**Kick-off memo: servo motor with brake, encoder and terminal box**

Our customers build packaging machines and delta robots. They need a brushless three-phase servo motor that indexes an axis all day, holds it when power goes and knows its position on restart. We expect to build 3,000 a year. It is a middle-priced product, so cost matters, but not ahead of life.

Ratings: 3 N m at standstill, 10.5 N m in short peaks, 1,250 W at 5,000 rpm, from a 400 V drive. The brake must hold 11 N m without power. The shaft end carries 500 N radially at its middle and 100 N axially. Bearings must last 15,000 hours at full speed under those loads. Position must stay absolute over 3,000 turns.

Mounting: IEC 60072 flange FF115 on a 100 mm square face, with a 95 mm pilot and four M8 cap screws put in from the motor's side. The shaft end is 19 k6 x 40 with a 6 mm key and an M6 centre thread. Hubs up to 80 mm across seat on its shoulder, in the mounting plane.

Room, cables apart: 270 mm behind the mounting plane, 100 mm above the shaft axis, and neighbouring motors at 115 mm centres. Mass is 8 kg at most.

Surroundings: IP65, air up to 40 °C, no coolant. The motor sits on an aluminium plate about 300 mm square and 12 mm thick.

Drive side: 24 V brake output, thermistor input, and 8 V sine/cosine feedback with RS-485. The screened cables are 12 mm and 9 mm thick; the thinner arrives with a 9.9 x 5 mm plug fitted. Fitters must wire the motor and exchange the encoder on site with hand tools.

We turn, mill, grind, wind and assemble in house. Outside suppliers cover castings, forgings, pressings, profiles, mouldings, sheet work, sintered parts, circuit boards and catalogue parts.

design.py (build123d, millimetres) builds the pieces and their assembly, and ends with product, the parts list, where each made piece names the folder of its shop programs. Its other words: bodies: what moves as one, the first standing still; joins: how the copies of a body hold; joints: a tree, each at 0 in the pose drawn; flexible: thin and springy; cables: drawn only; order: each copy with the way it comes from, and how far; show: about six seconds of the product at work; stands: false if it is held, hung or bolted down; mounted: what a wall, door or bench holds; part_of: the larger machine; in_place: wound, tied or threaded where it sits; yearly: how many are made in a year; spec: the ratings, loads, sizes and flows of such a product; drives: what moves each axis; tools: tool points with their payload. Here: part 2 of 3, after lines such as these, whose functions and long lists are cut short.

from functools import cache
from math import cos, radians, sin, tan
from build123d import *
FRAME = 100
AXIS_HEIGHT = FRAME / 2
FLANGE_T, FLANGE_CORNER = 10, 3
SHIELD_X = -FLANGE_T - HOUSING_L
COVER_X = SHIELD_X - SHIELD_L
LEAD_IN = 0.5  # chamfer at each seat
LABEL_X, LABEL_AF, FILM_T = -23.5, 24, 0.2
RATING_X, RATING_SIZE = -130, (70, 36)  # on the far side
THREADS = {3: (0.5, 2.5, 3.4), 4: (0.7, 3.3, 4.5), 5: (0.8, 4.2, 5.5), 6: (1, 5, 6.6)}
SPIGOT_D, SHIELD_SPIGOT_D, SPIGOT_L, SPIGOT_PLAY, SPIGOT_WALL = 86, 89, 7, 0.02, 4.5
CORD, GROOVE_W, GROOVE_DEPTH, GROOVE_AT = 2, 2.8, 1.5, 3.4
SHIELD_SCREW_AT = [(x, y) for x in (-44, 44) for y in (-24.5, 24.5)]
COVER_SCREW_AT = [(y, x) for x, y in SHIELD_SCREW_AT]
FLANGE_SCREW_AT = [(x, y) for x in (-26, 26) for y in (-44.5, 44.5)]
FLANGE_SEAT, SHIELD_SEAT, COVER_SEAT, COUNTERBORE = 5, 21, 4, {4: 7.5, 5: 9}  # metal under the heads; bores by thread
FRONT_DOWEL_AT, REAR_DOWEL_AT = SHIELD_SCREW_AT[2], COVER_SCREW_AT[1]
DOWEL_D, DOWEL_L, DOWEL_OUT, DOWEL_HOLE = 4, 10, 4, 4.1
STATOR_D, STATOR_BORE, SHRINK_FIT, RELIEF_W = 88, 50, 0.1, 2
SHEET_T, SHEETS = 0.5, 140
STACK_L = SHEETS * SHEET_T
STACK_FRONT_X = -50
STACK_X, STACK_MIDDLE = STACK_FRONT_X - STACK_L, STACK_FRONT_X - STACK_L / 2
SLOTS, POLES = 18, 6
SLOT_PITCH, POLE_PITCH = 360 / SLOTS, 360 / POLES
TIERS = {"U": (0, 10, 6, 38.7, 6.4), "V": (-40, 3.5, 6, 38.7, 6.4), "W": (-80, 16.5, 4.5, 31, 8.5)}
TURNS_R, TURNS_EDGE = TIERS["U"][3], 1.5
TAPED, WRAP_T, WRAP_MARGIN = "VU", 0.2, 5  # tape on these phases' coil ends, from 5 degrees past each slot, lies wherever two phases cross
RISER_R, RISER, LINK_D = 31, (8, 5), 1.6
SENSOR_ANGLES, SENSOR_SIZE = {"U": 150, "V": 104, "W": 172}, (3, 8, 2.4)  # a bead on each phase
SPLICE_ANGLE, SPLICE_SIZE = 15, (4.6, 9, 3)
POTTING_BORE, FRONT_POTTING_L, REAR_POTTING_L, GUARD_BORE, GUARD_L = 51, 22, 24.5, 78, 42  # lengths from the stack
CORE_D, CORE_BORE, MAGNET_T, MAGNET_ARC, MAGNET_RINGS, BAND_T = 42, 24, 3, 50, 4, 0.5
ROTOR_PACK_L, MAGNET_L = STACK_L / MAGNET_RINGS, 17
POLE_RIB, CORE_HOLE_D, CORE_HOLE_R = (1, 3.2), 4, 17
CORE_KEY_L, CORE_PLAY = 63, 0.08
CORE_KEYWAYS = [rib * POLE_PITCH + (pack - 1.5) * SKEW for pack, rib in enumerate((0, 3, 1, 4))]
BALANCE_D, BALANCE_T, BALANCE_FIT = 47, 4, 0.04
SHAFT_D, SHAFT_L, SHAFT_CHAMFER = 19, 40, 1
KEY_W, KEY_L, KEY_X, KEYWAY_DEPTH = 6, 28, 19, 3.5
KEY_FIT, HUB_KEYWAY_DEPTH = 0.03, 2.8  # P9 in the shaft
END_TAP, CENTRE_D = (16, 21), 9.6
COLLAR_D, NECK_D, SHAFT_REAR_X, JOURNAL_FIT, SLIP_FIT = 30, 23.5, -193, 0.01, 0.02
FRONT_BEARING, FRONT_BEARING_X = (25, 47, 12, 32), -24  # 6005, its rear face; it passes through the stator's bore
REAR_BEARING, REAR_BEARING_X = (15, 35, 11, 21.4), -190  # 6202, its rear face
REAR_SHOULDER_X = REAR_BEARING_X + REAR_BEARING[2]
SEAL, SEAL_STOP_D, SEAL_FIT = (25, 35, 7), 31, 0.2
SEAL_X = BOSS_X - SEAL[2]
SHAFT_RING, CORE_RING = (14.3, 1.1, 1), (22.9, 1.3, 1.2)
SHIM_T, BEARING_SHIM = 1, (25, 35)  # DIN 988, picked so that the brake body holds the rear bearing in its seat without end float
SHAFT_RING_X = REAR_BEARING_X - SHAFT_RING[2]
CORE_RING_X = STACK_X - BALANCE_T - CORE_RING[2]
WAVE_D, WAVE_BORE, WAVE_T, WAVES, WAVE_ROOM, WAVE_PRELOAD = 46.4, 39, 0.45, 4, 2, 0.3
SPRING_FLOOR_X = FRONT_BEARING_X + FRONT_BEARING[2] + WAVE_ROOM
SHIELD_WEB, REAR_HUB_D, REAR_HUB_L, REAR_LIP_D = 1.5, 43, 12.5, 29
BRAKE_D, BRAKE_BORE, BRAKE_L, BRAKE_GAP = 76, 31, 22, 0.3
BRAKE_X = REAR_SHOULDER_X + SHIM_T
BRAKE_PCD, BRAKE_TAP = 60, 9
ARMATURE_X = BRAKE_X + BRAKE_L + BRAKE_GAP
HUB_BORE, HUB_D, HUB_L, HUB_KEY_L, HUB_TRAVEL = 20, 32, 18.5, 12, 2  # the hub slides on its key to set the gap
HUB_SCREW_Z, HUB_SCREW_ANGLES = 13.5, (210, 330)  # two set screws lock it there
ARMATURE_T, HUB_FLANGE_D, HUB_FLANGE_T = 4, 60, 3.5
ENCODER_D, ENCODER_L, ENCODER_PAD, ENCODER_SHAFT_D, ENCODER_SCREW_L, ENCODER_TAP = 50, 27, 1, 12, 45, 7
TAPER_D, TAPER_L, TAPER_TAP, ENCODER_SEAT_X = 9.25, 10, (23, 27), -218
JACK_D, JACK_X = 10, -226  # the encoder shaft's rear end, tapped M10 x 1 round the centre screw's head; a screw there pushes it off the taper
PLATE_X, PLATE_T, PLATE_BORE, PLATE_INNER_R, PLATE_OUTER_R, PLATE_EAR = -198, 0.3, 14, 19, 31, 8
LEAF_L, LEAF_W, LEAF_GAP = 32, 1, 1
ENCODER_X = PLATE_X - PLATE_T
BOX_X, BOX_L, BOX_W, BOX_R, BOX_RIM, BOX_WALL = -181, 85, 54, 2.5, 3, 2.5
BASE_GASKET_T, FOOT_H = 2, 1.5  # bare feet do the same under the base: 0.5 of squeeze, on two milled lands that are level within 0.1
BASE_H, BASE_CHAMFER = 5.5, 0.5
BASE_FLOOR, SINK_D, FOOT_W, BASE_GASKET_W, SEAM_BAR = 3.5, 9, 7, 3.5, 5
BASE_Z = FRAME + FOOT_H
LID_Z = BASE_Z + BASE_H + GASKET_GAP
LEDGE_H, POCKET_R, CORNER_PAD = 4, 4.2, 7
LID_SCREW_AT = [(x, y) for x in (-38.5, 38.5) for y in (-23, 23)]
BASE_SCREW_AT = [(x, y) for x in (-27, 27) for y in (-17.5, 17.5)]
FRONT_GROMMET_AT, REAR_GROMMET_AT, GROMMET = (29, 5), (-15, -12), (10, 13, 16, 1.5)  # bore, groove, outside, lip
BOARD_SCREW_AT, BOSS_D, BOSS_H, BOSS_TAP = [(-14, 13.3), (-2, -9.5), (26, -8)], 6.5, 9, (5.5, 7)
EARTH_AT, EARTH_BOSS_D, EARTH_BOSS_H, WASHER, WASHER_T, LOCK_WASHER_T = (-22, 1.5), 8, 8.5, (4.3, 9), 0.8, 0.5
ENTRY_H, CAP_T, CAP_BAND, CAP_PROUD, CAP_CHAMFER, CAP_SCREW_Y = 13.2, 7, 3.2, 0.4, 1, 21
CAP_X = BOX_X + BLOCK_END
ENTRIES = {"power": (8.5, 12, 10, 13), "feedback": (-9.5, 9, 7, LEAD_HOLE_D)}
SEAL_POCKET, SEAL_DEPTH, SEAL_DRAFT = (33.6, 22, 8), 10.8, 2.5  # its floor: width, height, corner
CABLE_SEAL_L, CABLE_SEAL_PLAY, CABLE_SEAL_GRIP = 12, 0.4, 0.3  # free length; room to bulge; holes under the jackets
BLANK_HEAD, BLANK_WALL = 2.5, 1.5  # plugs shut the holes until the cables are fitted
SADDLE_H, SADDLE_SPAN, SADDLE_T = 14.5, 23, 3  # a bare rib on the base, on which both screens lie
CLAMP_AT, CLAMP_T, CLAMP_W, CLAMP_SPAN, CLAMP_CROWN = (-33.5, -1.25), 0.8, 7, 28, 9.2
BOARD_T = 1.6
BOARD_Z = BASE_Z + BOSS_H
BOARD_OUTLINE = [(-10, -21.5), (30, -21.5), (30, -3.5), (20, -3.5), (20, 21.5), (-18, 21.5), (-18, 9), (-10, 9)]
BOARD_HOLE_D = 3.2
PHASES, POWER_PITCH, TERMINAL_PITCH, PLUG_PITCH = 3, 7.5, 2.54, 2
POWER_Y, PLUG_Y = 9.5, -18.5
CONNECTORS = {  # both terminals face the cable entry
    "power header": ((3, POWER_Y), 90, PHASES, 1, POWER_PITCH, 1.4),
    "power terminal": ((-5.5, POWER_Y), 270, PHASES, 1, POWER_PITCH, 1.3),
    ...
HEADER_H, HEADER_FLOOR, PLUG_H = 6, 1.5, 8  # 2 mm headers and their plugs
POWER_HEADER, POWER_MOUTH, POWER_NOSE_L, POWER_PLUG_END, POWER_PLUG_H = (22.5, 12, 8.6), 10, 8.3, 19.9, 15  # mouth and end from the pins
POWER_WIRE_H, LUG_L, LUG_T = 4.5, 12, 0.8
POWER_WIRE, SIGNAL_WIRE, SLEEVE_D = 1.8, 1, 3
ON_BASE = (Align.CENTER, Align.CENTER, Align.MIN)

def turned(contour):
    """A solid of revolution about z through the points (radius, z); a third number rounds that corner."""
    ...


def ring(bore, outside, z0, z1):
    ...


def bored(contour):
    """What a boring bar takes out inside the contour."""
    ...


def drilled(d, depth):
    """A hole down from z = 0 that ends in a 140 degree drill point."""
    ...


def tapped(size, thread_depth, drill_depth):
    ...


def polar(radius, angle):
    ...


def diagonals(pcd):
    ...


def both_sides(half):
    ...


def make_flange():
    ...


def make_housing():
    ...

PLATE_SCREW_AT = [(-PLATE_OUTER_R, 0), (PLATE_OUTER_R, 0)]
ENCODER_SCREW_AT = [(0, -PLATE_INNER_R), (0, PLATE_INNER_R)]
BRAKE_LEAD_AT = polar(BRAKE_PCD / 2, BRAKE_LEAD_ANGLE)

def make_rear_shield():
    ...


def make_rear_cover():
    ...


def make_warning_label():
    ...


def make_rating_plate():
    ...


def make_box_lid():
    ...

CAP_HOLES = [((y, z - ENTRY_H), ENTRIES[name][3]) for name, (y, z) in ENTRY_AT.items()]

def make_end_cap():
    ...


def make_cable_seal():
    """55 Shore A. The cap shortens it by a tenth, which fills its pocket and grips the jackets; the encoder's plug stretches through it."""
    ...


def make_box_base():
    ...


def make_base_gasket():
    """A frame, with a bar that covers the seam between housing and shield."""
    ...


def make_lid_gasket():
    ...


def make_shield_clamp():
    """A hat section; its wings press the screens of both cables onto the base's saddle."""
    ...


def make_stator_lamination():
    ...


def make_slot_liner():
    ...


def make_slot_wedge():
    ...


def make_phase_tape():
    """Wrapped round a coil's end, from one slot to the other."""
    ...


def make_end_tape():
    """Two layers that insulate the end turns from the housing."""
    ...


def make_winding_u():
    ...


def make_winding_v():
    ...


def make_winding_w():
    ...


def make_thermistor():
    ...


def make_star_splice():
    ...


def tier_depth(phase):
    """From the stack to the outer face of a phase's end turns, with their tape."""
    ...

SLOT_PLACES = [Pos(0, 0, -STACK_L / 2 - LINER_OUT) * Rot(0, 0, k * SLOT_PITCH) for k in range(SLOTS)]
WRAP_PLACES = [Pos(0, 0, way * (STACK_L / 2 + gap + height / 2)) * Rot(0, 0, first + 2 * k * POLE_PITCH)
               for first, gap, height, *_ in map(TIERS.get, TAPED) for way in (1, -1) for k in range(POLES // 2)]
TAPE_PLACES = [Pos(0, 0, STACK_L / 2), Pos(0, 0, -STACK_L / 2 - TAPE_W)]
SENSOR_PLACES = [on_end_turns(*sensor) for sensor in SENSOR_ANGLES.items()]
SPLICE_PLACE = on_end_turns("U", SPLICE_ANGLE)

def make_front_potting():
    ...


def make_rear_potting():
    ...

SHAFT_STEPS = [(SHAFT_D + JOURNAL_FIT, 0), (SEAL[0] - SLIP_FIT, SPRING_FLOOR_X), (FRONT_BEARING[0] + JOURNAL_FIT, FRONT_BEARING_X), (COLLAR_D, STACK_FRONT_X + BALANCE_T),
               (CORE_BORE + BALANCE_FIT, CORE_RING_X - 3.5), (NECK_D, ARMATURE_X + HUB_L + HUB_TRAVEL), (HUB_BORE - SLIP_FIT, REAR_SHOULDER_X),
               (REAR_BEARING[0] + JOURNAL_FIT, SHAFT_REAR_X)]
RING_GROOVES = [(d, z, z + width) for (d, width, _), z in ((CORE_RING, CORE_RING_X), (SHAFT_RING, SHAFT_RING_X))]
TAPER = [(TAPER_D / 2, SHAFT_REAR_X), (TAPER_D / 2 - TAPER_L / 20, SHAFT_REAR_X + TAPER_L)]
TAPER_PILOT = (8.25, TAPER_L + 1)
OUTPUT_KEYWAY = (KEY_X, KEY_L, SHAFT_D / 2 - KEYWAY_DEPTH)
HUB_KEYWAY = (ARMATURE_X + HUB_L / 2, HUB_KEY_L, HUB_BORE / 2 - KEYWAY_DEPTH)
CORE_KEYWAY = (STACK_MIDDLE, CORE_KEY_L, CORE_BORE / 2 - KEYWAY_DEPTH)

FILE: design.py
def shaft_contour():
    """From the tip to the rear end, with a lead-in at each step."""
    r = SHAFT_STEPS[0][0] / 2
    contour = [(r - SHAFT_CHAMFER, SHAFT_L), (r, SHAFT_L - SHAFT_CHAMFER)]
    for (d, z), (next_d, _) in zip(SHAFT_STEPS, SHAFT_STEPS[1:]):
        low, high, way = min(d, next_d) / 2, max(d, next_d) / 2, 1 if next_d > d else -1
        step = [(low, z), (high - 0.3, z), (high, z - way * LEAD_IN)] if high - low > 1 else [(low, z), (high, z - way)]
        contour += step[::way]
    r = SHAFT_STEPS[-1][0] / 2
    return contour + [(r, SHAFT_REAR_X + 1), (r - LEAD_IN, SHAFT_REAR_X)]


def make_shaft():
    with BuildPart() as shaft:
        add(bored(shaft_contour()))
        for root, z0, z1 in RING_GROOVES:
            add(ring(root, COLLAR_D, z0, z1), mode=Mode.SUBTRACT)
        for middle, length, floor in (OUTPUT_KEYWAY, CORE_KEYWAY, HUB_KEYWAY):
            with BuildSketch(Plane((0, floor, middle), x_dir=(0, 0, 1), z_dir=(0, 1, 0))):
                SlotOverall(length, KEY_W - KEY_FIT)
            extrude(amount=KEY_W, mode=Mode.SUBTRACT)
        with Locations((0, 0, SHAFT_L)):
            add([tapped(6, *END_TAP), turned([(0, 0), (CENTRE_D / 2, 0), (0, -CENTRE_D / 2 / tan(radians(30)))])], mode=Mode.SUBTRACT)
        with Locations(Location((0, 0, SHAFT_REAR_X), (180, 0, 0))):
            add([tapped(5, *TAPER_TAP), drilled(*TAPER_PILOT)], mode=Mode.SUBTRACT)
        add(bored(TAPER), mode=Mode.SUBTRACT)
    return shaft.part


def make_rotor_lamination():
    with BuildPart() as lamination:
        with BuildSketch():
            Circle(CORE_D / 2)
            with PolarLocations(CORE_D / 2, POLES):
                RectangleRounded(2 * POLE_RIB[0], POLE_RIB[1], 0.3)
            Circle((CORE_BORE + CORE_PLAY) / 2, mode=Mode.SUBTRACT)
            with Locations(*[Rot(0, 0, angle) * Pos(CORE_BORE / 2, 0) for angle in CORE_KEYWAYS]):
                RectangleRounded(2 * HUB_KEYWAY_DEPTH, KEY_W + CORE_PLAY, 0.3, mode=Mode.SUBTRACT)
            with PolarLocations(CORE_HOLE_R, POLES, start_angle=POLE_PITCH / 2):
                Circle(CORE_HOLE_D / 2, mode=Mode.SUBTRACT)
        extrude(amount=SHEET_T)
    return lamination.part


def chamfered_ring(bore, outside, width, edge):
    with BuildPart() as part:
        Cylinder(outside / 2, width, align=ON_BASE)
        Hole(bore / 2)
        chamfer(part.edges().filter_by(GeomType.CIRCLE), edge)
    return part.part


def make_balancing_plate():
    return chamfered_ring(CORE_BORE, BALANCE_D, BALANCE_T, LEAD_IN)


def make_magnet():
    with BuildPart() as magnet:
        with BuildSketch(Plane.XZ.rotated((0, 0, -MAGNET_ARC / 2))):
            with Locations((CORE_D / 2, 0)):
                Rectangle(MAGNET_T, MAGNET_L, align=Align.MIN)
        revolve(axis=Axis.Z, revolution_arc=MAGNET_ARC)
        chamfer(magnet.edges().filter_by(Axis.Z).group_by(Axis.X)[-1], 1)
    return magnet.part


def make_rotor_band():
    return ring(CORE_D + 2 * MAGNET_T, CORE_D + 2 * (MAGNET_T + BAND_T), 0, STACK_L)


def parallel_key(length):
    with BuildPart() as key:
        with BuildSketch():
            SlotOverall(length, KEY_W)
        extrude(amount=KEY_W)
        chamfer(key.edges().filter_by(Plane.XY), 0.3)
    return key.part


def make_output_key():
    return parallel_key(KEY_L)


def make_core_key():
    return parallel_key(CORE_KEY_L)


def make_hub_key():
    return parallel_key(HUB_KEY_L)


# ---- Bearings, rings and seals


def ball_row(split_d, width, play):
    """The room that the balls sweep; they run 0.8 deep in the inner ring."""
    with BuildPart() as row:
        with Locations((0, 0, width / 2)):
            Torus(split_d / 2 + width / 5 - 0.8, width / 5 + play)
    return row.part


def make_inner_ring(bore, outside, width, split_d):
    with BuildPart() as part:
        add(chamfered_ring(bore, split_d, width, LEAD_IN))
        add(ball_row(split_d, width, 0.03), mode=Mode.SUBTRACT)
    return part.part


def make_outer_ring(bore, outside, width, split_d):
    with BuildPart() as part:
        add(chamfered_ring(split_d + 0.1, outside, width, LEAD_IN))
        add(ball_row(split_d, width, 0))
    return part.part


def retaining_ring(groove_d, thickness, back, lug):
    """back is the width opposite the gap."""
    r = groove_d / 2
    with BuildPart() as clip:
        with BuildSketch():
            with Locations((0, -back / 4)):
                Circle(r + back * 3 / 4)
            Circle(r, mode=Mode.SUBTRACT)
            lug_r, lug_x = r + lug / 2 + 0.2, lug / 2 + 1.6
            with Locations(*[(x, (lug_r**2 - x**2) ** 0.5) for x in (-lug_x, lug_x)]):
                Circle(lug / 2)
                Circle(lug / 4, mode=Mode.SUBTRACT)
            with Locations((0, r)):
                Rectangle(3, 2 * lug, mode=Mode.SUBTRACT)
        extrude(amount=thickness)
    return clip.part


def make_shaft_circlip():
    return retaining_ring(SHAFT_RING[0], SHAFT_RING[2], 2.2, 3.3)


def make_core_circlip():
    return retaining_ring(CORE_RING[0], CORE_RING[2], 3, 4.4)


def make_shim(bore, outside):
    return ring(bore + 0.1, outside - 0.1, 0, SHIM_T)


# The waves are a little higher than they sit; free, they stand 3.7 high
def make_wave_spring():
    rise = (WAVE_ROOM + WAVE_PRELOAD - WAVE_T) / 2
    rims = [Edge.make_spline([Vector(*polar(d / 2, a), rise * (1 + cos(radians(WAVES * a)))) for a in range(0, 360, 15)], periodic=True) for d in (WAVE_BORE, WAVE_D)]
    with BuildPart() as spring:
        add(Solid.extrude(Face.make_surface_from_curves(*rims), (0, 0, WAVE_T)))
    return spring.part


def make_shaft_seal():
    lip, rim, width = SEAL[0] / 2, (SEAL[1] + SEAL_FIT) / 2, SEAL[2]
    return turned([(rim - 0.4, 0), (rim, 1), (rim, width), (lip + 0.6, width), (lip + 0.6, 4), (lip - 0.2, 1.8), (lip + 0.8, 0.8), (lip + 2.4, 0.8),
                   (lip + 2.4, width - 1.5), (rim - 1.5, width - 1.5), (rim - 1.5, 0)])


def make_o_ring(spigot_d):
    with BuildPart() as part:
        Torus(spigot_d / 2 - GROOVE_DEPTH + CORD / 2, CORD / 2)
    return part.part


def make_grommet():
    bore, groove, outside, lip = GROMMET
    with BuildPart() as grommet:
        add(ring(bore, outside, -lip, BASE_FLOOR + lip))
        fillet(grommet.edges().filter_by(GeomType.CIRCLE), 1)
        add(ring(groove, outside + 1, 0, BASE_FLOOR), mode=Mode.SUBTRACT)
    return grommet.part


def make_blanking_plug(name):
    """A headed pin as thick as the cable that it stands in for."""
    _, jacket, _, hole = ENTRIES[name]
    r, head, tip = jacket / 2, hole / 2 + 1.5, -CAP_T - SEAL_DEPTH - 2
    return turned([(0, BLANK_HEAD), (head, BLANK_HEAD, 0.8), (head, 0), (r, 0), (r, tip + 1), (r - LEAD_IN, tip), (r - BLANK_WALL, tip), (r - BLANK_WALL, 0), (0, 0)])


# ---- Brake and encoder


def make_brake_body():
    with BuildPart() as body:
        add(chamfered_ring(BRAKE_BORE, BRAKE_D - SPIGOT_PLAY, BRAKE_L, LEAD_IN))
        add(ring(BRAKE_BORE + 12, BRAKE_D - 8, BRAKE_L - 1, BRAKE_L), mode=Mode.SUBTRACT)  # the potted coil lies between the two poles
        with Locations(*diagonals(BRAKE_PCD)):
            Hole(4 / 2, BRAKE_TAP)
    return body.part


def hub_screw_place(angle):
    return Rot(0, 0, angle) * Location((HUB_D / 2 - SLIP_FIT / 2, 0, HUB_SCREW_Z), (0, 90, 0))


def make_brake_hub():
    """Hub, leaf spring and armature, riveted together; z = 0 is the armature's face."""
    flange = ARMATURE_T + 0.5
    with BuildPart() as hub:
        add(chamfered_ring(HUB_BORE, HUB_D, HUB_L, LEAD_IN))
        add(ring(HUB_D - 2, HUB_FLANGE_D, flange, flange + HUB_FLANGE_T))
        add(ring(HUB_D + 12, HUB_FLANGE_D - 2, ARMATURE_T, flange))
        add(ring(HUB_D + 2, BRAKE_D - 1, 0, ARMATURE_T))
        add(ring(0, HUB_D + 1, 0, 2), mode=Mode.SUBTRACT)  # the hub stands back from the inner pole
        Box(KEY_W, HUB_BORE / 2 + HUB_KEYWAY_DEPTH, HUB_L, align=(Align.CENTER, Align.MIN, Align.MIN), mode=Mode.SUBTRACT)  # DIN 6885 keyway
        with Locations(*map(hub_screw_place, HUB_SCREW_ANGLES)):
            add(ring(0, 5, -HUB_D / 2, 1), mode=Mode.SUBTRACT)
    return hub.part


ENCODER_SOCKET = (0, ENCODER_D / 2 - 3, -12)


def make_encoder_body():
    with BuildPart() as body:
        with Locations((0, 0, -ENCODER_PAD - ENCODER_L)):
            add(chamfered_ring(ENCODER_SHAFT_D + 0.1, ENCODER_D, ENCODER_L, 1))
        with Locations(*ENCODER_SCREW_AT):
            add(ring(0, PLATE_EAR, -ENCODER_PAD, 0))
            Hole(3 / 2, ENCODER_TAP)
        with Locations(Location(Plane(ENCODER_SOCKET, x_dir=(0, 0, -1), z_dir=(0, 1, 0)))):
            Box(*header_size(4, 2), HEADER_H, align=ON_BASE)
            add(make_plug(4, 2), mode=Mode.SUBTRACT)
    return body.part


def make_encoder_shaft():
    bore, seat, end = THREADS[5][2] / 2, ENCODER_SEAT_X - SHAFT_REAR_X, JACK_X - SHAFT_REAR_X
    return turned([(bore, TAPER_L - 1), (TAPER_D / 2 - (TAPER_L - 1) / 20, TAPER_L - 1), (TAPER_D / 2 + 2 / 20, -2), (ENCODER_SHAFT_D / 2, -2), (ENCODER_SHAFT_D / 2, end),
                   (JACK_D / 2, end), (JACK_D / 2, seat), (bore, seat)])


def make_torque_plate():
    """Each ear sits in the middle of a leaf. The leaves carry torque along their length, and bend for run-out across and along the axis."""
    with BuildPart() as plate:
        with BuildSketch():
            Rectangle(2 * PLATE_OUTER_R + LEAF_W, 2 * PLATE_INNER_R + LEAF_W)
            for radius, angle in ((PLATE_OUTER_R, 0), (PLATE_INNER_R, 90)):
                with PolarLocations(radius - (LEAF_W + LEAF_GAP) / 2, 2, start_angle=angle):
                    Rectangle(LEAF_GAP, LEAF_L, mode=Mode.SUBTRACT)
                with PolarLocations(radius, 2, start_angle=angle):
                    Circle(PLATE_EAR / 2 + LEAF_GAP, mode=Mode.SUBTRACT)
                    Rectangle(LEAF_W, LEAF_L)
                    Circle(PLATE_EAR / 2)
            Circle(PLATE_BORE / 2, mode=Mode.SUBTRACT)
            with Locations(*PLATE_SCREW_AT, *ENCODER_SCREW_AT):
                Circle(THREADS[3][2] / 2, mode=Mode.SUBTRACT)
        extrude(amount=PLATE_T)
    return plate.part


# ---- Terminal board and connectors


def pin_grid(count, rows, pitch):
    return [((i - (count - 1) / 2) * pitch, ((rows - 1) / 2 - j) * pitch) for i in range(count) for j in range(rows)]


def board_pins(name):
    centre, turn, *grid, _ = CONNECTORS[name]
    return [tuple(Vector(pin).rotate(Axis.Z, turn) + Vector(centre))[:2] for pin in pin_grid(*grid)]


def make_terminal_board():
    with BuildPart() as board:
        with BuildSketch() as outline:
            Polygon(*BOARD_OUTLINE, align=None)
            fillet(outline.vertices(), 1)
            with Locations(*BOARD_SCREW_AT):
                Circle(BOARD_HOLE_D / 2, mode=Mode.SUBTRACT)
            for name, connector in CONNECTORS.items():
                with Locations(*board_pins(name)):
                    Circle(connector[-1] / 2, mode=Mode.SUBTRACT)
        extrude(amount=BOARD_T)
    return board.part


def solder_pins(name):
    *_, count, rows, pitch, hole = CONNECTORS[name]
    with BuildPart() as pins:
        with BuildSketch():
            with Locations(*pin_grid(count, rows, pitch)):
                Circle(hole / 2 - 0.08)
        extrude(amount=-BOARD_T - 1.5)
    return pins.part


def header_size(count, rows):
    return PLUG_PITCH * count + 1.9, 4 + rows / 2


def make_plug(count, rows):
    """A 2 mm plug as it sits in its header; the rib on its side keys it."""
    length, width = header_size(count, rows)
    with BuildPart() as plug:
        with BuildSketch(Plane.XY.offset(HEADER_FLOOR)):
            Rectangle(length - 1.2, width - 1.2)
            Rectangle(1.5, width / 2, align=(Align.CENTER, Align.MIN))
        extrude(amount=HEADER_H + 1 - HEADER_FLOOR)
        with Locations((0, 0, HEADER_H + 1)):
            Box(length, width, PLUG_H - HEADER_H - 1, align=ON_BASE)
    return plug.part


def make_header(name):
    count, rows = CONNECTORS[name][2:4]
    with BuildPart() as part:
        Box(*header_size(count, rows), HEADER_H, align=ON_BASE)
        add(make_plug(count, rows), mode=Mode.SUBTRACT)
        add(solder_pins(name))
    return part.part


def terminal_row(count, pitch, back, front, height, entry_h, entry_w):
    """Screw terminals from y = back to front: the wires enter at the front, the screws from above."""
    with BuildPart() as row:
        with Locations((0, (back + front) / 2)):
            Box(count * pitch, back - front, height, align=ON_BASE)
        chamfer(row.edges().group_by(Axis.Z)[-1].filter_by(Axis.X), height / 12)
        for x, _ in pin_grid(count, 1, pitch):
            with Locations((x, (back + front) / 2, height)):
                Hole(0.6 * entry_w, 2)
            with Locations((x, front, entry_h)):
                Box(entry_w, 4, 1.2 * entry_w, mode=Mode.SUBTRACT)
    return row.part


def make_power_terminal():
    with BuildPart() as terminal:
        add([terminal_row(PHASES, POWER_PITCH, 4.5, -4.5, 13, POWER_WIRE_H, 3), solder_pins("power terminal")])
    return terminal.part


def make_signal_terminal():
    with BuildPart() as terminal:
        add([terminal_row(4, TERMINAL_PITCH, 3.1, -3.1, 8.5, 2.5, 1.5), solder_pins("signal terminal")])
    return terminal.part


def power_nose():
    """The part of the power plug that enters the header; its cut corners key it."""
    with BuildPart() as nose:
        with BuildSketch(Plane.XZ.offset(POWER_MOUTH - POWER_NOSE_L)):
            Polygon(*both_sides([(9, 1.2), (10.1, 2.3), (10.1, 7.4)]), align=None)
        extrude(amount=POWER_NOSE_L)
    return nose.part


def make_power_header():
    with BuildPart() as part:
        with Locations((0, -POWER_MOUTH)):
            Box(*POWER_HEADER, align=(Align.CENTER, Align.MIN, Align.MIN))
        add(power_nose(), mode=Mode.SUBTRACT)
        add(solder_pins("power header"))
    return part.part


def make_power_plug():
    with BuildPart() as plug:
        add([terminal_row(PHASES, POWER_PITCH, -POWER_MOUTH, -POWER_PLUG_END, POWER_PLUG_H, POWER_WIRE_H, 3), power_nose()])
    return plug.part


def make_earth_lug():
    with BuildPart() as lug:
        with BuildSketch():
            Circle(4)
            Rectangle(7, 3, align=(Align.MIN, Align.CENTER))
            Circle(4.3 / 2, mode=Mode.SUBTRACT)
        extrude(amount=LUG_T)
        with BuildSketch(Plane.YZ.offset(5.5)):
            with Locations((0, 2)):
                Circle(1.8)
                Circle(POWER_WIRE / 2, mode=Mode.SUBTRACT)
        extrude(amount=LUG_L - 5.5)
    return lug.part


# ---- Fasteners


def shank(size, length):
    return turned([(0, 0), (size / 2, 0), (size / 2, 0.12 * size - length), (0.38 * size, -length), (0, -length)])


def make_cap_screw(size, length, ribs=0):
    """ISO 4762; ribs gives it a knurled head."""
    head_d, socket = {3: (5.5, 2.5), 4: (7, 3), 5: (8.5, 4)}[size]
    with BuildPart() as screw:
        Cylinder(head_d / 2, size, align=ON_BASE)
        chamfer(screw.edges().group_by(Axis.Z)[-1], size / 10)
        with BuildSketch(Plane.XY.offset(size)):
            RegularPolygon(socket / 2, 6, major_radius=False)
        extrude(amount=-0.55 * size, mode=Mode.SUBTRACT)
        if ribs:
            with PolarLocations(head_d / 2, ribs):
                Box(0.3, 0.3, size, rotation=(0, 0, 45), align=ON_BASE, mode=Mode.SUBTRACT)
        add(shank(size, length))
    return screw.part


def make_base_screw():
    """ISO 10642 M4 x 12."""
    with BuildPart() as screw:
        add([shank(4, 12), turned([(0, 0), (SINK_D / 2, 0), (0, -SINK_D / 2)])])
        with BuildSketch():
            RegularPolygon(2.5 / 2, 6, major_radius=False)
        extrude(amount=-1.8, mode=Mode.SUBTRACT)
    return screw.part


def make_button_screw():
    """ISO 7380 M3 x 6; its low head clears the shield's hub, and lies under the mouths of the board's terminals."""
    with BuildPart() as screw:
        with BuildSketch(Plane.XZ):
            with BuildLine():
                Polyline((1.2, 1.65), (0, 1.65), (0, 0), (2.85, 0), (2.85, 0.25))
                RadiusArc((2.85, 0.25), (1.2, 1.65), -4)
            make_face()
        revolve(axis=Axis.Z)
        with BuildSketch(Plane.XY.offset(1.65)):
            RegularPolygon(2 / 2, 6, major_radius=False)
        extrude(amount=-1.1, mode=Mode.SUBTRACT)
        add(shank(3, 6))
    return screw.part


def make_hub_screw():
    """ISO 4026 M5 x 6."""
    with BuildPart() as screw:
        add(shank(5, (HUB_D - HUB_BORE) / 2))
        with BuildSketch():
            RegularPolygon(2.5 / 2, 6, major_radius=False)
        extrude(amount=-2.3, mode=Mode.SUBTRACT)
    return screw.part


def make_dowel():
    with BuildPart() as dowel:
        Cylinder((DOWEL_D + JOURNAL_FIT) / 2, DOWEL_L, align=ON_BASE)
        chamfer(dowel.edges().filter_by(GeomType.CIRCLE), 0.4)
    return dowel.part


# ---- Places


def on_axis(x, at=(0, 0), turn=0):
    """At the station x, with z toward the shaft end; at is (y, z) from the axis."""
    return Location(Plane((x, at[0], AXIS_HEIGHT + at[1]), x_dir=(0, 1, 0), z_dir=(1, 0, 0))) * Rot(0, 0, turn)


def from_rear(x, at=(0, 0), turn=0):
    return on_axis(x, at, turn) * Rot(180, 0, 0)


def in_box(z, at=(0, 0)):
    return Location((BOX_X + at[0], at[1], z))


def on_board(name):
    centre, turn = CONNECTORS[name][:2]
    return in_box(BOARD_Z + BOARD_T, centre) * Rot(0, 0, turn)


def in_keyway(keyway):
    return Location((keyway[0], 0, AXIS_HEIGHT + keyway[2]))


def in_stack(sheet, turn=0):
    """Sheets count from the front."""
    return on_axis(STACK_FRONT_X - (sheet + 1) * SHEET_T, turn=turn)


IN_STATOR = on_axis(STACK_MIDDLE)
ROTOR_TURNS = [90 - keyway for keyway in CORE_KEYWAYS]
MAGNET_AT = [(STACK_FRONT_X - (pack + 0.5) * ROTOR_PACK_L - MAGNET_L / 2, turn + (pole + 0.5) * POLE_PITCH) for pack, turn in enumerate(ROTOR_TURNS) for pole in range(POLES)]
ENTRY_UP = LID_Z + ENTRY_H - AXIS_HEIGHT
ENCODER_PLUG = Location((ENCODER_X + ENCODER_SOCKET[2], 0, AXIS_HEIGHT + ENCODER_SOCKET[1]), (0, 0, 180))
EARTH_Z = BASE_Z + EARTH_BOSS_H
LARGE_BLANK, SMALL_BLANK = (from_rear(CAP_X - CAP_T, (y, ENTRY_UP + z)) for (y, z), _ in CAP_HOLES)


# ---- Wiring

UP, DOWN, FORWARD, BACK = [0, 0, 1], [0, 0, -1], [1, 0, 0], [-1, 0, 0]


def wire(d, colour, *way):
    """way: points, or (point, direction)."""
    return {"d": d, "finish": f"{colour} plastic", "through": [["frame", *map(list, p)] if len(p) == 2 else ["frame", list(p)] for p in way]}


def around(depth, radius, angle):
    """A point at a depth behind the stack."""
    y, z = polar(radius, angle)
    return [STACK_X - depth, y, AXIS_HEIGHT + z]


def point(place, *local):
    return list((place * Pos(*local)).position)


def in_base(x, y, z):
    return [BOX_X + x, y, BASE_Z + z]


def through_grommet(at, dx, dy):
    """Up the lead hole and through the base."""
    return [(in_base(at[0] + dx, at[1] + dy, z), UP) for z in (-FOOT_H - 3, BASE_FLOOR + GROMMET[3])]


def out_of_guard(dx, dy):
    """Back along the middle of the guard's wall, and up into the box."""
    x, y, _ = in_base(FRONT_GROMMET_AT[0] + dx, FRONT_GROMMET_AT[1] + dy, 0)
    return [([x + 3 * POWER_WIRE, y, AXIS_HEIGHT + (GUARD_R**2 - y**2) ** 0.5], BACK), *through_grommet(FRONT_GROMMET_AT, dx, dy)]


def phase_lead(k, colour, *in_resin):
    """From a phase's start to pole k of the power plug."""
    pole = point(on_board("power header"), pin_grid(PHASES, 1, POWER_PITCH)[k][0], 2 - POWER_PLUG_END, POWER_WIRE_H)
    way = out_of_guard(1, 2.1 * k - 1.1)
    x, y, _ = way[-1][0]
    return wire(POWER_WIRE, colour, *in_resin, *way, [x - 0.5, (y + pole[1]) / 2, pole[2] - 2.5], ([pole[0] + 2.5, *pole[1:]], BACK), (pole, BACK))


def into_plug(name, pin):
    return point(on_board(name), *pin, PLUG_H), DOWN


def on_sensor(k, end):
    """One of the two leads of a bead; end 1 looks toward the lead hole."""
    return point(IN_STATOR * SENSOR_PLACES[k], 0, end * SENSOR_SIZE[1] / 2, SENSOR_SIZE[2] / 2)


def thermistor_way(shift):
    """The run that both leads share, inside their sleeve."""
    way = [(around(tier_depth("V") + 7, GUARD_R - 2, 92), BACK), *out_of_guard(-1.8, -2.8), (in_base(27, -1.5, 14), [0, -0.6, 0.8]), (in_base(26, -11, 22.5), [0, -1, 0.2])]
    return [([x + shift, y, z], direction) for (x, y, z), direction in way]


def brake_lead(k, colour):
    y, z = BRAKE_LEAD_AT[0] + 1.2 * k - 0.6, AXIS_HEIGHT + BRAKE_LEAD_AT[1]
    end = into_plug("brake header", pin_grid(2, 1, PLUG_PITCH)[k])
    crest = ([end[0][0] - 3, end[0][1] + 1.5, end[0][2] + 3.5 + k], [1, -0.5, 0])
    return wire(SIGNAL_WIRE, colour, ([BRAKE_X, y, z], BACK), ([SHIELD_X - SHIELD_WEB - 1, y, z], BACK), *through_grommet(REAR_GROMMET_AT, 3.5, 1.2 * k - 1.8), crest, end)


def encoder_wire(pin, colour):
    start, end = point(ENCODER_PLUG, *pin, PLUG_H), into_plug("encoder header", pin)
    way = through_grommet(REAR_GROMMET_AT, -0.5 - 0.55 * pin[0], -2 - 0.6 * pin[1])
    x, y, _ = way[0][0]
    across = ([(start[0] + x) / 2, (start[1] + y) / 2, start[2] + 5 + 0.3 * pin[0]], [0.7, -0.7, 0.2])
    crest = in_base(CONNECTORS["brake header"][0][0] - 1, PLUG_Y + 1 + 0.6 * pin[1], 26.5 + 0.5 * pin[0])
    return wire(SIGNAL_WIRE, colour, (start, UP), across, *way, ([x + 1, y - 1.5, BOARD_Z + 10], UP), (crest, FORWARD), end)


GUARD_R, SPLICE = (GUARD_BORE + SHIELD_SPIGOT_D) / 4, IN_STATOR * SPLICE_PLACE

# Rails, all from the drive in its cabinet:
#   motor, 3 x 400 V, 3 A at 3 N m and 10.5 A peak: power terminal, board, power plug, three leads of 0.75 mm2, windings, star splice
#   earth: the power cable's green and yellow core goes straight into the lug under the earth screw on the box base, by no board or plug,
#     and on through bare feet, pads and spigots to every casting
#   brake, 24 V 0.91 A from the drive's brake output: signal terminal 3 and 4, board, plug, red and blue leads by the rear grommet
#   thermistors, 2.5 V 1 mA from the drive's PTC input: signal terminal 1 and 2, board, plug, two white leads in a 4 kV silicone and glass sleeve, three beads in series
#   encoder, 8 V 80 mA, with sine, cosine and RS-485 pairs: feedback socket, board, eight wires by the rear grommet, with a plug at each end
# Fuses, the current and I2t limits and the brake's surge suppressor are the drive's; any one bead trips it at 130 C.
# The machine's stop button acts on the drive, which cuts the phases and the 24 V, so that the brake closes.
POTTED_LEADS = [
    phase_lead(0, "brown", (around(sum(TIERS["U"][1:3]), TURNS_R, 120), BACK), around(21, TURNS_R + 1, 112), around(21.5, TURNS_R + 2, 94)),
    phase_lead(1, "black", (around(sum(TIERS["V"][1:3]), TURNS_R, 80), BACK)),
    phase_lead(2, "grey", around(tier_depth("W") - 1.5, RISER_R + 4, 42), around(21.5, TURNS_R + 1, 52), around(21.5, TURNS_R + 2.5, 68)),
    wire(SIGNAL_WIRE, "brown", around(sum(TIERS["U"][1:3]), TURNS_R, 59), around(17.8, TURNS_R, 50), around(17.8, TURNS_R, 35), point(SPLICE, 0, -SPLICE_SIZE[1] / 2, 1.5)),
    wire(SIGNAL_WIRE, "black", (around(sum(TIERS["V"][1:3]) - 0.6, RISER_R - 1, 20), BACK), (point(SPLICE, -SPLICE_SIZE[0] / 2, 0, 1.8), [0, *polar(1, SPLICE_ANGLE)])),
    wire(SIGNAL_WIRE, "grey", around(tier_depth("W") - 2.2, RISER_R + 3, -14), around(18, TURNS_R - 1, -3), point(SPLICE, 0, SPLICE_SIZE[1] / 2, 1.5)),
    wire(SIGNAL_WIRE, "white", on_sensor(1, -1), around(14, TURNS_R + 2, 113), around(17.5, TURNS_R + 2.3, 122), around(17.5, TURNS_R, 134), on_sensor(0, 1)),
    wire(SIGNAL_WIRE, "white", on_sensor(0, -1), around(20.5, TURNS_R - 1.5, 160), around(22.2, RISER_R + 2.5, 160), on_sensor(2, 1)),
    wire(SLEEVE_D, "yellow", *thermistor_way(0)),
    wire(SIGNAL_WIRE, "white", on_sensor(1, 1), *thermistor_way(-0.5), into_plug("thermistor header", pin_grid(2, 1, PLUG_PITCH)[0])),
    wire(SIGNAL_WIRE, "white", on_sensor(2, -1), around(22.2, RISER_R + 4, 186), *[around(22.2 - 0.08 * turn, GUARD_R - 0.5, 175 - turn) for turn in range(0, 80, 15)],
         *thermistor_way(0.5), into_plug("thermistor header", pin_grid(2, 1, PLUG_PITCH)[1])),
]
CABLES = [
    *POTTED_LEADS,
    *[brake_lead(k, colour) for k, colour in enumerate(("red", "blue"))],
    *[encoder_wire(pin, colour) for pin, colour in zip(pin_grid(4, 2, PLUG_PITCH), ("red", "blue", "white", "brown", "pink", "black", "grey", "green"))],
]

if __name__ == "__main__":
    stator_lamination, rotor_lamination, liner, wedge, magnet = make_stator_lamination(), make_rotor_lamination(), make_slot_liner(), make_slot_wedge(), make_magnet()
    balancing_plate, end_o_ring, grommet, dowel = make_balancing_plate(), make_o_ring(SPIGOT_D), make_grommet(), make_dowel()
    pair_header, pair_plug, feedback_header, encoder_plug = make_header("brake header"), make_plug(2, 1), make_header("encoder header"), make_plug(4, 2)
    shield_screw, flange_screw, m4_screw, m3_screw, base_screw = make_cap_screw(5, 30), make_cap_screw(4, 16), make_cap_screw(4, 12), make_cap_screw(3, 6), make_base_screw()
    lid_screw, end_cap_screw = make_cap_screw(4, 10, ribs=20), make_cap_screw(4, 16, ribs=20)
    end_tape, phase_tape, thermistor, hub_screw, button_screw = make_end_tape(), make_phase_tape(), make_thermistor(), make_hub_screw(), make_button_screw()
    assembly = Compound(children=[
        on_axis(SHIELD_X) * make_housing(),  # Housing-1
        on_axis(0) * make_flange(),  # Flange-1
        on_axis(SHIELD_X) * make_rear_shield(),  # Rear shield-1
        on_axis(COVER_X) * make_rear_cover(),  # Rear cover-1
        on_axis(DOWEL_OUT - DOWEL_L - FLANGE_T, FRONT_DOWEL_AT) * dowel,  # Dowel-1
        on_axis(SHIELD_X - DOWEL_OUT, REAR_DOWEL_AT) * dowel,  # Dowel-2
        *[on_axis(x) * end_o_ring for x in (-FLANGE_T - GROOVE_AT, COVER_X + GROOVE_AT)],  # End O-ring
        on_axis(SHIELD_X + GROOVE_AT) * make_o_ring(SHIELD_SPIGOT_D),  # Shield O-ring-1
        *[from_rear(SHIELD_X - SHIELD_SEAT, at) * shield_screw for at in SHIELD_SCREW_AT],  # Shield screw

        *[on_axis(FLANGE_SEAT - FLANGE_T, at) * flange_screw for at in FLANGE_SCREW_AT],  # Flange screw
        *[from_rear(COVER_X - COVER_SEAT, at) * m4_screw for at in COVER_SCREW_AT],  # Cover screw
        Location((LABEL_X, 0, FRAME)) * make_warning_label(),  # Warning label-1
        Location((RATING_X, FRAME / 2, AXIS_HEIGHT), (-90, 0, 0)) * make_rating_plate(),  # Rating plate-1
        *[in_stack(k) * stator_lamination for k in range(SHEETS)],  # Stator lamination
        *[IN_STATOR * place * liner for place in SLOT_PLACES],  # Slot liner
        *[IN_STATOR * place * wedge for place in SLOT_PLACES],  # Slot wedge
        IN_STATOR * make_winding_u(),  # Winding U-1
        IN_STATOR * make_winding_v(),  # Winding V-1
        IN_STATOR * make_winding_w(),  # Winding W-1
        *[IN_STATOR * place * phase_tape for place in WRAP_PLACES],  # Phase tape
        *[IN_STATOR * place * end_tape for place in TAPE_PLACES],  # End tape
        *[IN_STATOR * place * thermistor for place in SENSOR_PLACES],  # Thermistor
        IN_STATOR * SPLICE_PLACE * make_star_splice(),  # Star splice-1
        IN_STATOR * make_front_potting(),  # Front potting-1
        IN_STATOR * make_rear_potting(),  # Rear potting-1
        on_axis(0) * make_shaft(),  # Shaft-1
        *[in_stack(k, ROTOR_TURNS[k * MAGNET_RINGS // SHEETS]) * rotor_lamination for k in range(SHEETS)],  # Rotor lamination
        *[on_axis(x) * balancing_plate for x in (STACK_FRONT_X, STACK_X - BALANCE_T)],  # Balancing plate
        on_axis(CORE_RING_X) * make_core_circlip(),  # Core circlip-1
        *[on_axis(x, turn=angle) * magnet for x, angle in MAGNET_AT],  # Magnet
        on_axis(STACK_X) * make_rotor_band(),  # Rotor band-1
        in_keyway(OUTPUT_KEYWAY) * make_output_key(),  # Output key-1
        in_keyway(CORE_KEYWAY) * make_core_key(),  # Core key-1
        in_keyway(HUB_KEYWAY) * make_hub_key(),  # Hub key-1
        on_axis(FRONT_BEARING_X) * make_inner_ring(*FRONT_BEARING),  # Front inner ring-1
        on_axis(FRONT_BEARING_X) * make_outer_ring(*FRONT_BEARING),  # Front outer ring-1
        on_axis(REAR_BEARING_X) * make_inner_ring(*REAR_BEARING),  # Rear inner ring-1
        on_axis(REAR_BEARING_X) * make_outer_ring(*REAR_BEARING),  # Rear outer ring-1
        on_axis(REAR_SHOULDER_X) * make_shim(*BEARING_SHIM),  # Bearing shim-1
        on_axis(SHAFT_RING_X) * make_shaft_circlip(),  # Shaft circlip-1
        on_axis(SPRING_FLOOR_X - WAVE_ROOM - WAVE_PRELOAD / 2) * make_wave_spring(),  # Wave spring-1
        on_axis(SEAL_X) * make_shaft_seal(),  # Shaft seal-1
        on_axis(BRAKE_X) * make_brake_body(),  # Brake body-1
        on_axis(ARMATURE_X) * make_brake_hub(),  # Brake hub-1
        *[on_axis(ARMATURE_X) * hub_screw_place(angle) * hub_screw for angle in HUB_SCREW_ANGLES],  # Hub screw
        *[from_rear(SHIELD_X - SHIELD_WEB, at) * m4_screw for at in diagonals(BRAKE_PCD)],  # Brake screw
        on_axis(ENCODER_X) * make_encoder_body(),  # Encoder body-1
        on_axis(SHAFT_REAR_X) * make_encoder_shaft(),  # Encoder shaft-1
        from_rear(ENCODER_SEAT_X) * make_cap_screw(5, ENCODER_SCREW_L),  # Centre screw-1
        on_axis(ENCODER_X) * make_torque_plate(),  # Torque plate-1
        *[on_axis(PLATE_X, at) * button_screw for at in ENCODER_SCREW_AT],  # Encoder screw
        *[from_rear(ENCODER_X, at) * m3_screw for at in PLATE_SCREW_AT],  # Plate screw
        in_box(BASE_Z - BASE_GASKET_T) * make_base_gasket(),  # Base gasket-1
        in_box(BASE_Z) * make_box_base(),  # Box base-1
        *[in_box(BASE_Z + BASE_FLOOR, at) * base_screw for at in BASE_SCREW_AT],  # Base screw
        *[in_box(BASE_Z, at) * grommet for at in (FRONT_GROMMET_AT, REAR_GROMMET_AT)],  # Grommet
        in_box(BOARD_Z) * make_terminal_board(),  # Terminal board-1
        *[in_box(BOARD_Z + BOARD_T, at) * button_screw for at in BOARD_SCREW_AT],  # Board screw
        on_board("power header") * make_power_header(),  # Power header-1
        on_board("power header") * make_power_plug(),  # Power plug-1
        on_board("power terminal") * make_power_terminal(),  # Power terminal-1
        on_board("signal terminal") * make_signal_terminal(),  # Signal terminal-1
        *[on_board(name) * pair_header for name in ("brake header", "thermistor header")],  # Signal header
        *[on_board(name) * pair_plug for name in ("brake header", "thermistor header")],  # Signal plug
        *[on_board(name) * feedback_header for name in ("encoder header", "feedback socket")],  # Feedback socket
        *[place * encoder_plug for place in (ENCODER_PLUG, on_board("encoder header"))],  # Feedback plug
        in_box(EARTH_Z, EARTH_AT) * Rot(0, 0, 90) * make_earth_lug(),  # Earth lug-1
        in_box(EARTH_Z + LUG_T, EARTH_AT) * ring(*WASHER, 0, WASHER_T),  # Earth washer-1
        in_box(EARTH_Z + LUG_T + WASHER_T, EARTH_AT) * ring(*WASHER, 0, LOCK_WASHER_T),  # Lock washer-1
        in_box(EARTH_Z + LUG_T + WASHER_T + LOCK_WASHER_T, EARTH_AT) * make_cap_screw(4, 10),  # Earth screw-1
        in_box(BASE_Z + SADDLE_H, CLAMP_AT) * Rot(0, 0, 90) * make_shield_clamp(),  # Shield clamp-1
        in_box(BASE_Z + SADDLE_H + CLAMP_T, CLAMP_AT) * make_cap_screw(3, 8),  # Clamp screw-1
        in_box(BASE_Z + BASE_H) * make_lid_gasket(),  # Lid gasket-1
        in_box(LID_Z) * make_box_lid(),  # Box lid-1
        *[in_box(LID_Z + LEDGE_H, at) * lid_screw for at in LID_SCREW_AT],  # Lid screw
        on_axis(CAP_X + (SEAL_DEPTH + CABLE_SEAL_L) / 2, (0, ENTRY_UP)) * make_cable_seal(),  # Cable seal-1
        on_axis(CAP_X, (0, ENTRY_UP)) * make_end_cap(),  # End cap-1
        *[from_rear(CAP_X - CAP_T, (y, ENTRY_UP)) * end_cap_screw for y in (-CAP_SCREW_Y, CAP_SCREW_Y)],  # End cap screw
        LARGE_BLANK * make_blanking_plug("power"),  # Large blank-1
        SMALL_BLANK * make_blanking_plug("feedback"),  # Small blank-1
    ])


def copies(name, count):
    return [f"{name}-{k + 1}" for k in range(count)]


def put(names, way, travel):
    return {"put": [names] if isinstance(names, str) else names, "from": way, "travel": travel}


def made(name, material, finish, **more):
    return {name: {"folder": name.lower().replace(" ", "_"), "material": material, "finish": finish, **more}}


def thread(size, place, depth):
    """A tapped hole in a bought unit, along z of its place."""
    return {"male": False, "d": size, "pitch": THREADS[size][0], "from": point(place, 0, 0, 0), "to": point(place, 0, 0, depth)}


BLACK = "#262524 paint"
BRAKE = "permanent-magnet holding brake 11 N m, 24 V 0.91 A, 76 x 41"
ENCODER = "multiturn sin/cos encoder 50 x 28, taper shaft 9.25 1:10 with jacking thread M10 x 1, 1024 periods, 4096 turns, 8 V 80 mA"
# Clearance C3, since both its press fit and the encoder's taper swell the inner ring
LOCATING_BEARING = "ball bearing 6202-2Z/C3, 15 x 35 x 11"
RESIN = "filled epoxy potting resin, class F, 1 W/m K"
STATOR_SHEETS, ROTOR_SHEETS = copies("Stator lamination", SHEETS), copies("Rotor lamination", SHEETS)
LINERS, WEDGES, MAGNETS = copies("Slot liner", SLOTS), copies("Slot wedge", SLOTS), copies("Magnet", POLES * MAGNET_RINGS)
WRAPS, SENSORS, POTTING = copies("Phase tape", len(WRAP_PLACES)), copies("Thermistor", PHASES), ["Front potting-1", "Rear potting-1"]
WRAPS_ON = {phase: WRAPS[k * POLES:(k + 1) * POLES] for k, phase in enumerate(TAPED)}
SOLDERED = ["Power header-1", "Power terminal-1", "Signal terminal-1", *copies("Signal header", 2), *copies("Feedback socket", 2)]
# Screws that go in with thread locker, by the piece that is tapped
LOCKED = {
    "Housing-1": [*copies("Flange screw", 4), *copies("Shield screw", 4), "Base screw-3", "Base screw-4"],
    "Rear shield-1": [*copies("Cover screw", 4), *copies("Plate screw", 2), *copies("Base screw", 2)],
    "Brake body-1": copies("Brake screw", 4),
    "Brake hub-1": copies("Hub screw", 2),
    "Encoder body-1": copies("Encoder screw", 2),
    "Shaft-1": ["Centre screw-1"],
    "Box base-1": [*copies("Board screw", 3), *copies("Lid screw", 4)],
    "Box lid-1": copies("End cap screw", 2),
}

# 156 turns a phase and 1.05 mWb a pole, after skew, give about 60 V per 1000 rpm and 1.0 N m per ampere.
# About 130 W of loss at full speed leave through the housing and the flange.
product = {
    "name": "SM100-50-030 servo motor with brake and multiturn encoder",
    "yearly": 3000,
    "pieces": {
        **made("Housing", "aluminium 6063-T6", BLACK),
        **made("Flange", "aluminium A356", BLACK),
        **made("Rear shield", "aluminium A356", BLACK),
        **made("Rear cover", "aluminium A380", BLACK),
        **made("Box base", "aluminium A380", BLACK),
        **made("Box lid", "aluminium A380", BLACK),
        **made("End cap", "aluminium A380", BLACK),
        **made("Shaft", "steel C45", "steel"),
        **made("Stator lamination", "electrical steel M400-50A", "steel"),
        **made("Rotor lamination", "electrical steel M400-50A", "steel"),
        **made("Balancing plate", "brass C360", "brass"),
        **made("Slot liner", "PET", "#e8dfc0 plastic"),
        **made("Slot wedge", "PET", "#e8dfc0 plastic"),
        **made("Torque plate", "stainless spring steel 301", "stainless steel"),
        **made("Shield clamp", "stainless steel 304", "stainless steel"),
        **made("Terminal board", "FR4", "green plastic"),
        **made("Base gasket", "rubber NBR", "black rubber"),
        **made("Lid gasket", "rubber NBR", "black rubber"),
        **made("Cable seal", "rubber NBR", "black rubber"),
        **made("Warning label", "PET", "#f2e4e4 plastic"),
        **made("Rating plate", "PET", "#c8c8c8 plastic"),
        # Wire and tapes are bought on the reel and resin in the can; the maker winds and pours them in place
        **{f"Winding {phase}": {"bought": "enamelled copper wire 0.8, class 200, 42 m", "material": "copper", "finish": "copper", "grams": 190} for phase in TIERS},
        "End tape": {"bought": "glass and polyester insulating tape 20 x 0.125, class F", "finish": "#e8dfc0 plastic", "grams": 2},
        "Phase tape": {"bought": "adhesive aramid paper tape 12 x 0.1, class F, half lapped", "finish": "#e8dfc0 plastic", "grams": 0.15},
        "Front potting": {"bought": RESIN, "finish": "#5a3324 plastic", "grams": 90},
        "Rear potting": {"bought": RESIN, "finish": "#5a3324 plastic", "grams": 160},
        "Thermistor": {"bought": "PTC thermistor DIN 44082, 130 C, sleeved, one bead of a set of three", "finish": "blue plastic", "grams": 0.15},
        "Star splice": {"bought": "insulated crimp splice 2.5 mm2", "finish": "yellow plastic", "grams": 0.5},
        "Magnet": {"bought": "NdFeB arc segment N38SH, R21 x R24 x 17, 50 degrees", "finish": "nickel", "grams": 7.4},
        "Rotor band": {"bought": "resin-impregnated glass banding tape 10 x 0.25", "finish": "#d9c98a plastic", "grams": 10},
        "Output key": {"bought": "parallel key DIN 6885 A 6x6x28", "material": "steel C45", "finish": "steel", "grams": 7.5},
        "Core key": {"bought": "parallel key DIN 6885 A 6x6x63", "material": "steel C45", "finish": "steel", "grams": 17},
        "Hub key": {"bought": "parallel key DIN 6885 A 6x6x12", "material": "steel C45", "finish": "steel", "grams": 3},
        # Each pair of rings is one bearing, 2Z and greased for life
        "Front inner ring": {"bought": "BEARING 6005"},
        "Front outer ring": {"bought": "BEARING 6005"},
        "Rear inner ring": {"bought": LOCATING_BEARING, "material": "bearing steel 100Cr6", "finish": "steel"},
        "Rear outer ring": {"bought": LOCATING_BEARING, "material": "bearing steel 100Cr6", "finish": "steel"},
        "Shaft circlip": {"bought": "circlip DIN 471 15x1", "material": "spring steel", "finish": "blackened steel", "grams": 0.7, "flexible": True},
        "Core circlip": {"bought": "circlip DIN 471 24x1.2", "material": "spring steel", "finish": "blackened steel", "grams": 1.8, "flexible": True},
        "Bearing shim": {"bought": "shim washer DIN 988 25x35x1", "material": "spring steel", "finish": "steel", "grams": 3.6},
        "Wave spring": {"bought": "wave spring washer 46.4 x 39 x 0.45 for a 6005, 3.7 free, 120 N at 2", "material": "spring steel", "finish": "blackened steel", "grams": 1.8, "flexible": True},
        "Shaft seal": {"bought": "radial shaft seal DIN 3760 A 25x35x7 FKM, packed with grease", "material": "rubber FKM", "finish": "black rubber", "grams": 5},
        "End O-ring": {"bought": "ORING 83x2"},
        "Shield O-ring": {"bought": "ORING 86x2"},
        "Grommet": {"bought": "rubber grommet 10 x 13 x 3.5", "material": "rubber NBR", "finish": "black rubber", "grams": 0.7},
        "Large blank": {"bought": "sealing plug 12 x 20 for cable seals, polyamide", "material": "PA6", "finish": "black plastic", "grams": 1.7},
        "Small blank": {"bought": "sealing plug 9 x 20 for cable seals, polyamide", "material": "PA6", "finish": "black plastic", "grams": 1.2},
        "Brake body": {"bought": BRAKE, "finish": "zinc steel", "grams": 470, "threads": [thread(4, Pos(*at), BRAKE_TAP) for at in diagonals(BRAKE_PCD)]},
        "Brake hub": {"bought": BRAKE, "finish": "steel", "grams": 160, "threads": [thread(5, hub_screw_place(angle), (HUB_BORE - HUB_D) / 2) for angle in HUB_SCREW_ANGLES]},
        "Encoder body": {"bought": ENCODER, "finish": "aluminium", "grams": 130, "threads": [thread(3, Pos(*at), -ENCODER_TAP) for at in ENCODER_SCREW_AT]},
        "Encoder shaft": {"bought": ENCODER, "finish": "steel", "grams": 22},
        "Power header": {"bought": "PCB header GMSTBA 2,5/3-G, pitch 7.5, 630 V 12 A", "finish": "green plastic", "grams": 2},
        "Power plug": {"bought": "keyed PCB plug GMSTB 2,5/3-ST, pitch 7.5, 630 V 12 A", "finish": "green plastic", "grams": 6.5},
        "Power terminal": {"bought": "PCB screw terminal Metz Connect RT13703HBWC, pitch 7.5, 630 V 15 A", "finish": "green plastic", "grams": 6},
        "Signal terminal": {"bought": "PCB screw terminal MPT 0,5/4-2,54, 6 A", "finish": "green plastic", "grams": 1.5},
        "Signal header": {"bought": "JST B2B-PH-K header, 2 A", "finish": "white plastic", "grams": 0.2},
        "Signal plug": {"bought": "JST PHR-2 plug, 2 A", "finish": "white plastic", "grams": 0.1},
        "Feedback socket": {"bought": "JST B8B-PHDSS header, 3 A", "finish": "white plastic", "grams": 0.4},
        "Feedback plug": {"bought": "JST PHDR-08VS plug, 3 A", "finish": "white plastic", "grams": 0.3},
        "Earth lug": {"bought": "crimp ring terminal DIN 46234 4-1", "material": "copper", "finish": "tin", "grams": 0.7},
        "Earth washer": {"bought": "ISO7089 M4"},
        "Lock washer": {"bought": "DIN137 M4"},
        "Earth screw": {"bought": "ISO4762 M4x10"},
        "Hub screw": {"bought": "ISO4026 M5x6"},
        "Dowel": {"bought": "ISO2338 4x10"},
        "Shield screw": {"bought": "ISO4762 M5x30"},
        "Flange screw": {"bought": "ISO4762 M4x16"},
        "Centre screw": {"bought": "ISO4762 M5x45"},
        "Cover screw": {"bought": "ISO4762 M4x12", "finish": "blackened steel"},
        "Brake screw": {"bought": "ISO4762 M4x12"},
        "Base screw": {"bought": "ISO10642 M4x12"},
        "Lid screw": {"bought": "ISO4762 M4x10", "finish": "blackened steel"},
        "End cap screw": {"bought": "ISO4762 M4x16", "finish": "blackened steel"},
        "Encoder screw": {"bought": "ISO7380 M3x6"},
        "Plate screw": {"bought": "ISO4762 M3x6"},
        "Board screw": {"bought": "ISO7380 M3x6"},
        "Clamp screw": {"bought": "ISO4762 M3x8"},
    },
    "bodies": {
        "frame": ["Housing-1"],
        "rotor": ["Shaft-1", *ROTOR_SHEETS, *copies("Balancing plate", 2), *MAGNETS, "Rotor band-1", "Output key-1", "Core key-1", "Hub key-1", "Front inner ring-1",
                  "Rear inner ring-1", "Shaft circlip-1", "Core circlip-1", "Brake hub-1", *copies("Hub screw", 2), "Encoder shaft-1", "Centre screw-1"],
    },
    "joins": [
        # The sheets are glued into stacks, and the stator is shrunk into the housing
        *[[a, b, "glue"] for stack in (STATOR_SHEETS, ROTOR_SHEETS) for a, b in zip(stack, stack[1:])],
        *[[sheet, "Housing-1", "press"] for sheet in STATOR_SHEETS[round(RELIEF_W / SHEET_T):]],
        # The key carries the torque; retaining compound fills the play, so that the core has no backlash
        *[[sheet, "Shaft-1", "glue"] for sheet in ROTOR_SHEETS],
        # Resin bonds each liner, and adhesive each magnet, to every sheet that it touches; one sheet is named
        *[[liner, STATOR_SHEETS[SHEETS // 2], "glue"] for liner in LINERS],
        *[[strip, f"Winding {'UVW'[k % PHASES]}-1", "glue"] for strips in (LINERS, WEDGES) for k, strip in enumerate(strips)],
        *[[wrap, f"Winding {phase}-1", "glue"] for phase, wraps in WRAPS_ON.items() for wrap in wraps],
        *[[resin, name, "glue"] for resin in POTTING for name in ("Housing-1", *[f"Winding {phase}-1" for phase in TIERS])],
        *[[resin, name, "glue"] for names in (copies("End tape", 2), (STATOR_SHEETS[0], STATOR_SHEETS[-1])) for resin, name in zip(POTTING, names)],
        *[[name, "Rear potting-1", "glue"] for name in (*SENSORS, "Star splice-1")],
        *[[magnet, ROTOR_SHEETS[int((k // POLES + 0.5) * SHEETS / MAGNET_RINGS)], "glue"] for k, magnet in enumerate(MAGNETS)],
        *[["Rotor band-1", magnet, "glue"] for magnet in MAGNETS],
        *[[name, "Shaft-1", "press"] for name in (*copies("Balancing plate", 2), "Front inner ring-1", "Rear inner ring-1", "Output key-1", "Core key-1", "Hub key-1")],
        *[[dowel, "Housing-1", "press"] for dowel in copies("Dowel", 2)],
        ["Shaft seal-1", "Flange-1", "press"],
        *[[name, "Terminal board-1", "solder"] for name in SOLDERED],
        # These screws hold by their threads; the glue is a thread locker that a hand tool undoes
        *[[screw, piece, "glue"] for piece, screws in LOCKED.items() for screw in screws],
        # Plugs hold by their spring contacts and detents, and pull out by hand
        ["Power plug-1", "Power header-1", "press"],
        ["Signal plug-1", "Signal header-1", "press"],
        ["Signal plug-2", "Signal header-2", "press"],
        ["Feedback plug-1", "Encoder body-1", "press"],
        ["Feedback plug-2", "Feedback socket-1", "press"],
        *[[blank, "Cable seal-1", "press"] for blank in ("Large blank-1", "Small blank-1")],
        # Gaskets and labels are self-adhesive
        ["Base gasket-1", "Box base-1", "glue"],
        ["Lid gasket-1", "Box base-1", "glue"],
        ["Warning label-1", "Housing-1", "glue"],
        ["Rating plate-1", "Housing-1", "glue"],
    ],
    "joints": [{"name": "shaft", "type": "hinge", "on": "frame", "moves": "rotor", "at": [0, 0, AXIS_HEIGHT], "axis": FORWARD}],
    "drives": [{"joint": "shaft", "by": [STATOR_SHEETS[0], "Magnet-1"], "rated": 3, "peak": 10.5, "speed": 30000, "brake": True}],
    "tools": [{"on": "Shaft-1", "at": [SHAFT_L / 2, 0, AXIS_HEIGHT], "payload_kg": 50}],
    "cables": CABLES,
    "order": [
        {"group": "stator", "steps": [
            {"put": STATOR_SHEETS[:1]},
            *[put(sheet, BACK, 2) for sheet in STATOR_SHEETS[1:]],
            put(LINERS, BACK, 80),
            put(WEDGES, BACK, 80),  # the inserter draws coils and wedges in together
            *[{"put": names, "in_place": "wound"} for names in (["Winding V-1"], WRAPS_ON["V"], ["Winding U-1"], WRAPS_ON["U"], ["Winding W-1"])],
            put([*SENSORS, "Star splice-1"], BACK, 15),
            {"put": copies("End tape", 2), "in_place": "wound"},
        ]},
        {"group": "front end", "steps": [{"put": ["Flange-1"]}, put("Wave spring-1", BACK, 25), put("End O-ring-1", BACK, 20)]},
        {"group": "rear end", "steps": [
            {"put": ["Rear shield-1"]},
            put(["Rear inner ring-1", "Rear outer ring-1"], FORWARD, 25),
            put("Bearing shim-1", FORWARD, 15),
            put(["Brake body-1", "Brake hub-1"], FORWARD, 15),  # its leads go through the shield first, and show how it is turned
            put(copies("Brake screw", 4), BACK, 55),
            put("Shield O-ring-1", FORWARD, 45),
        ]},
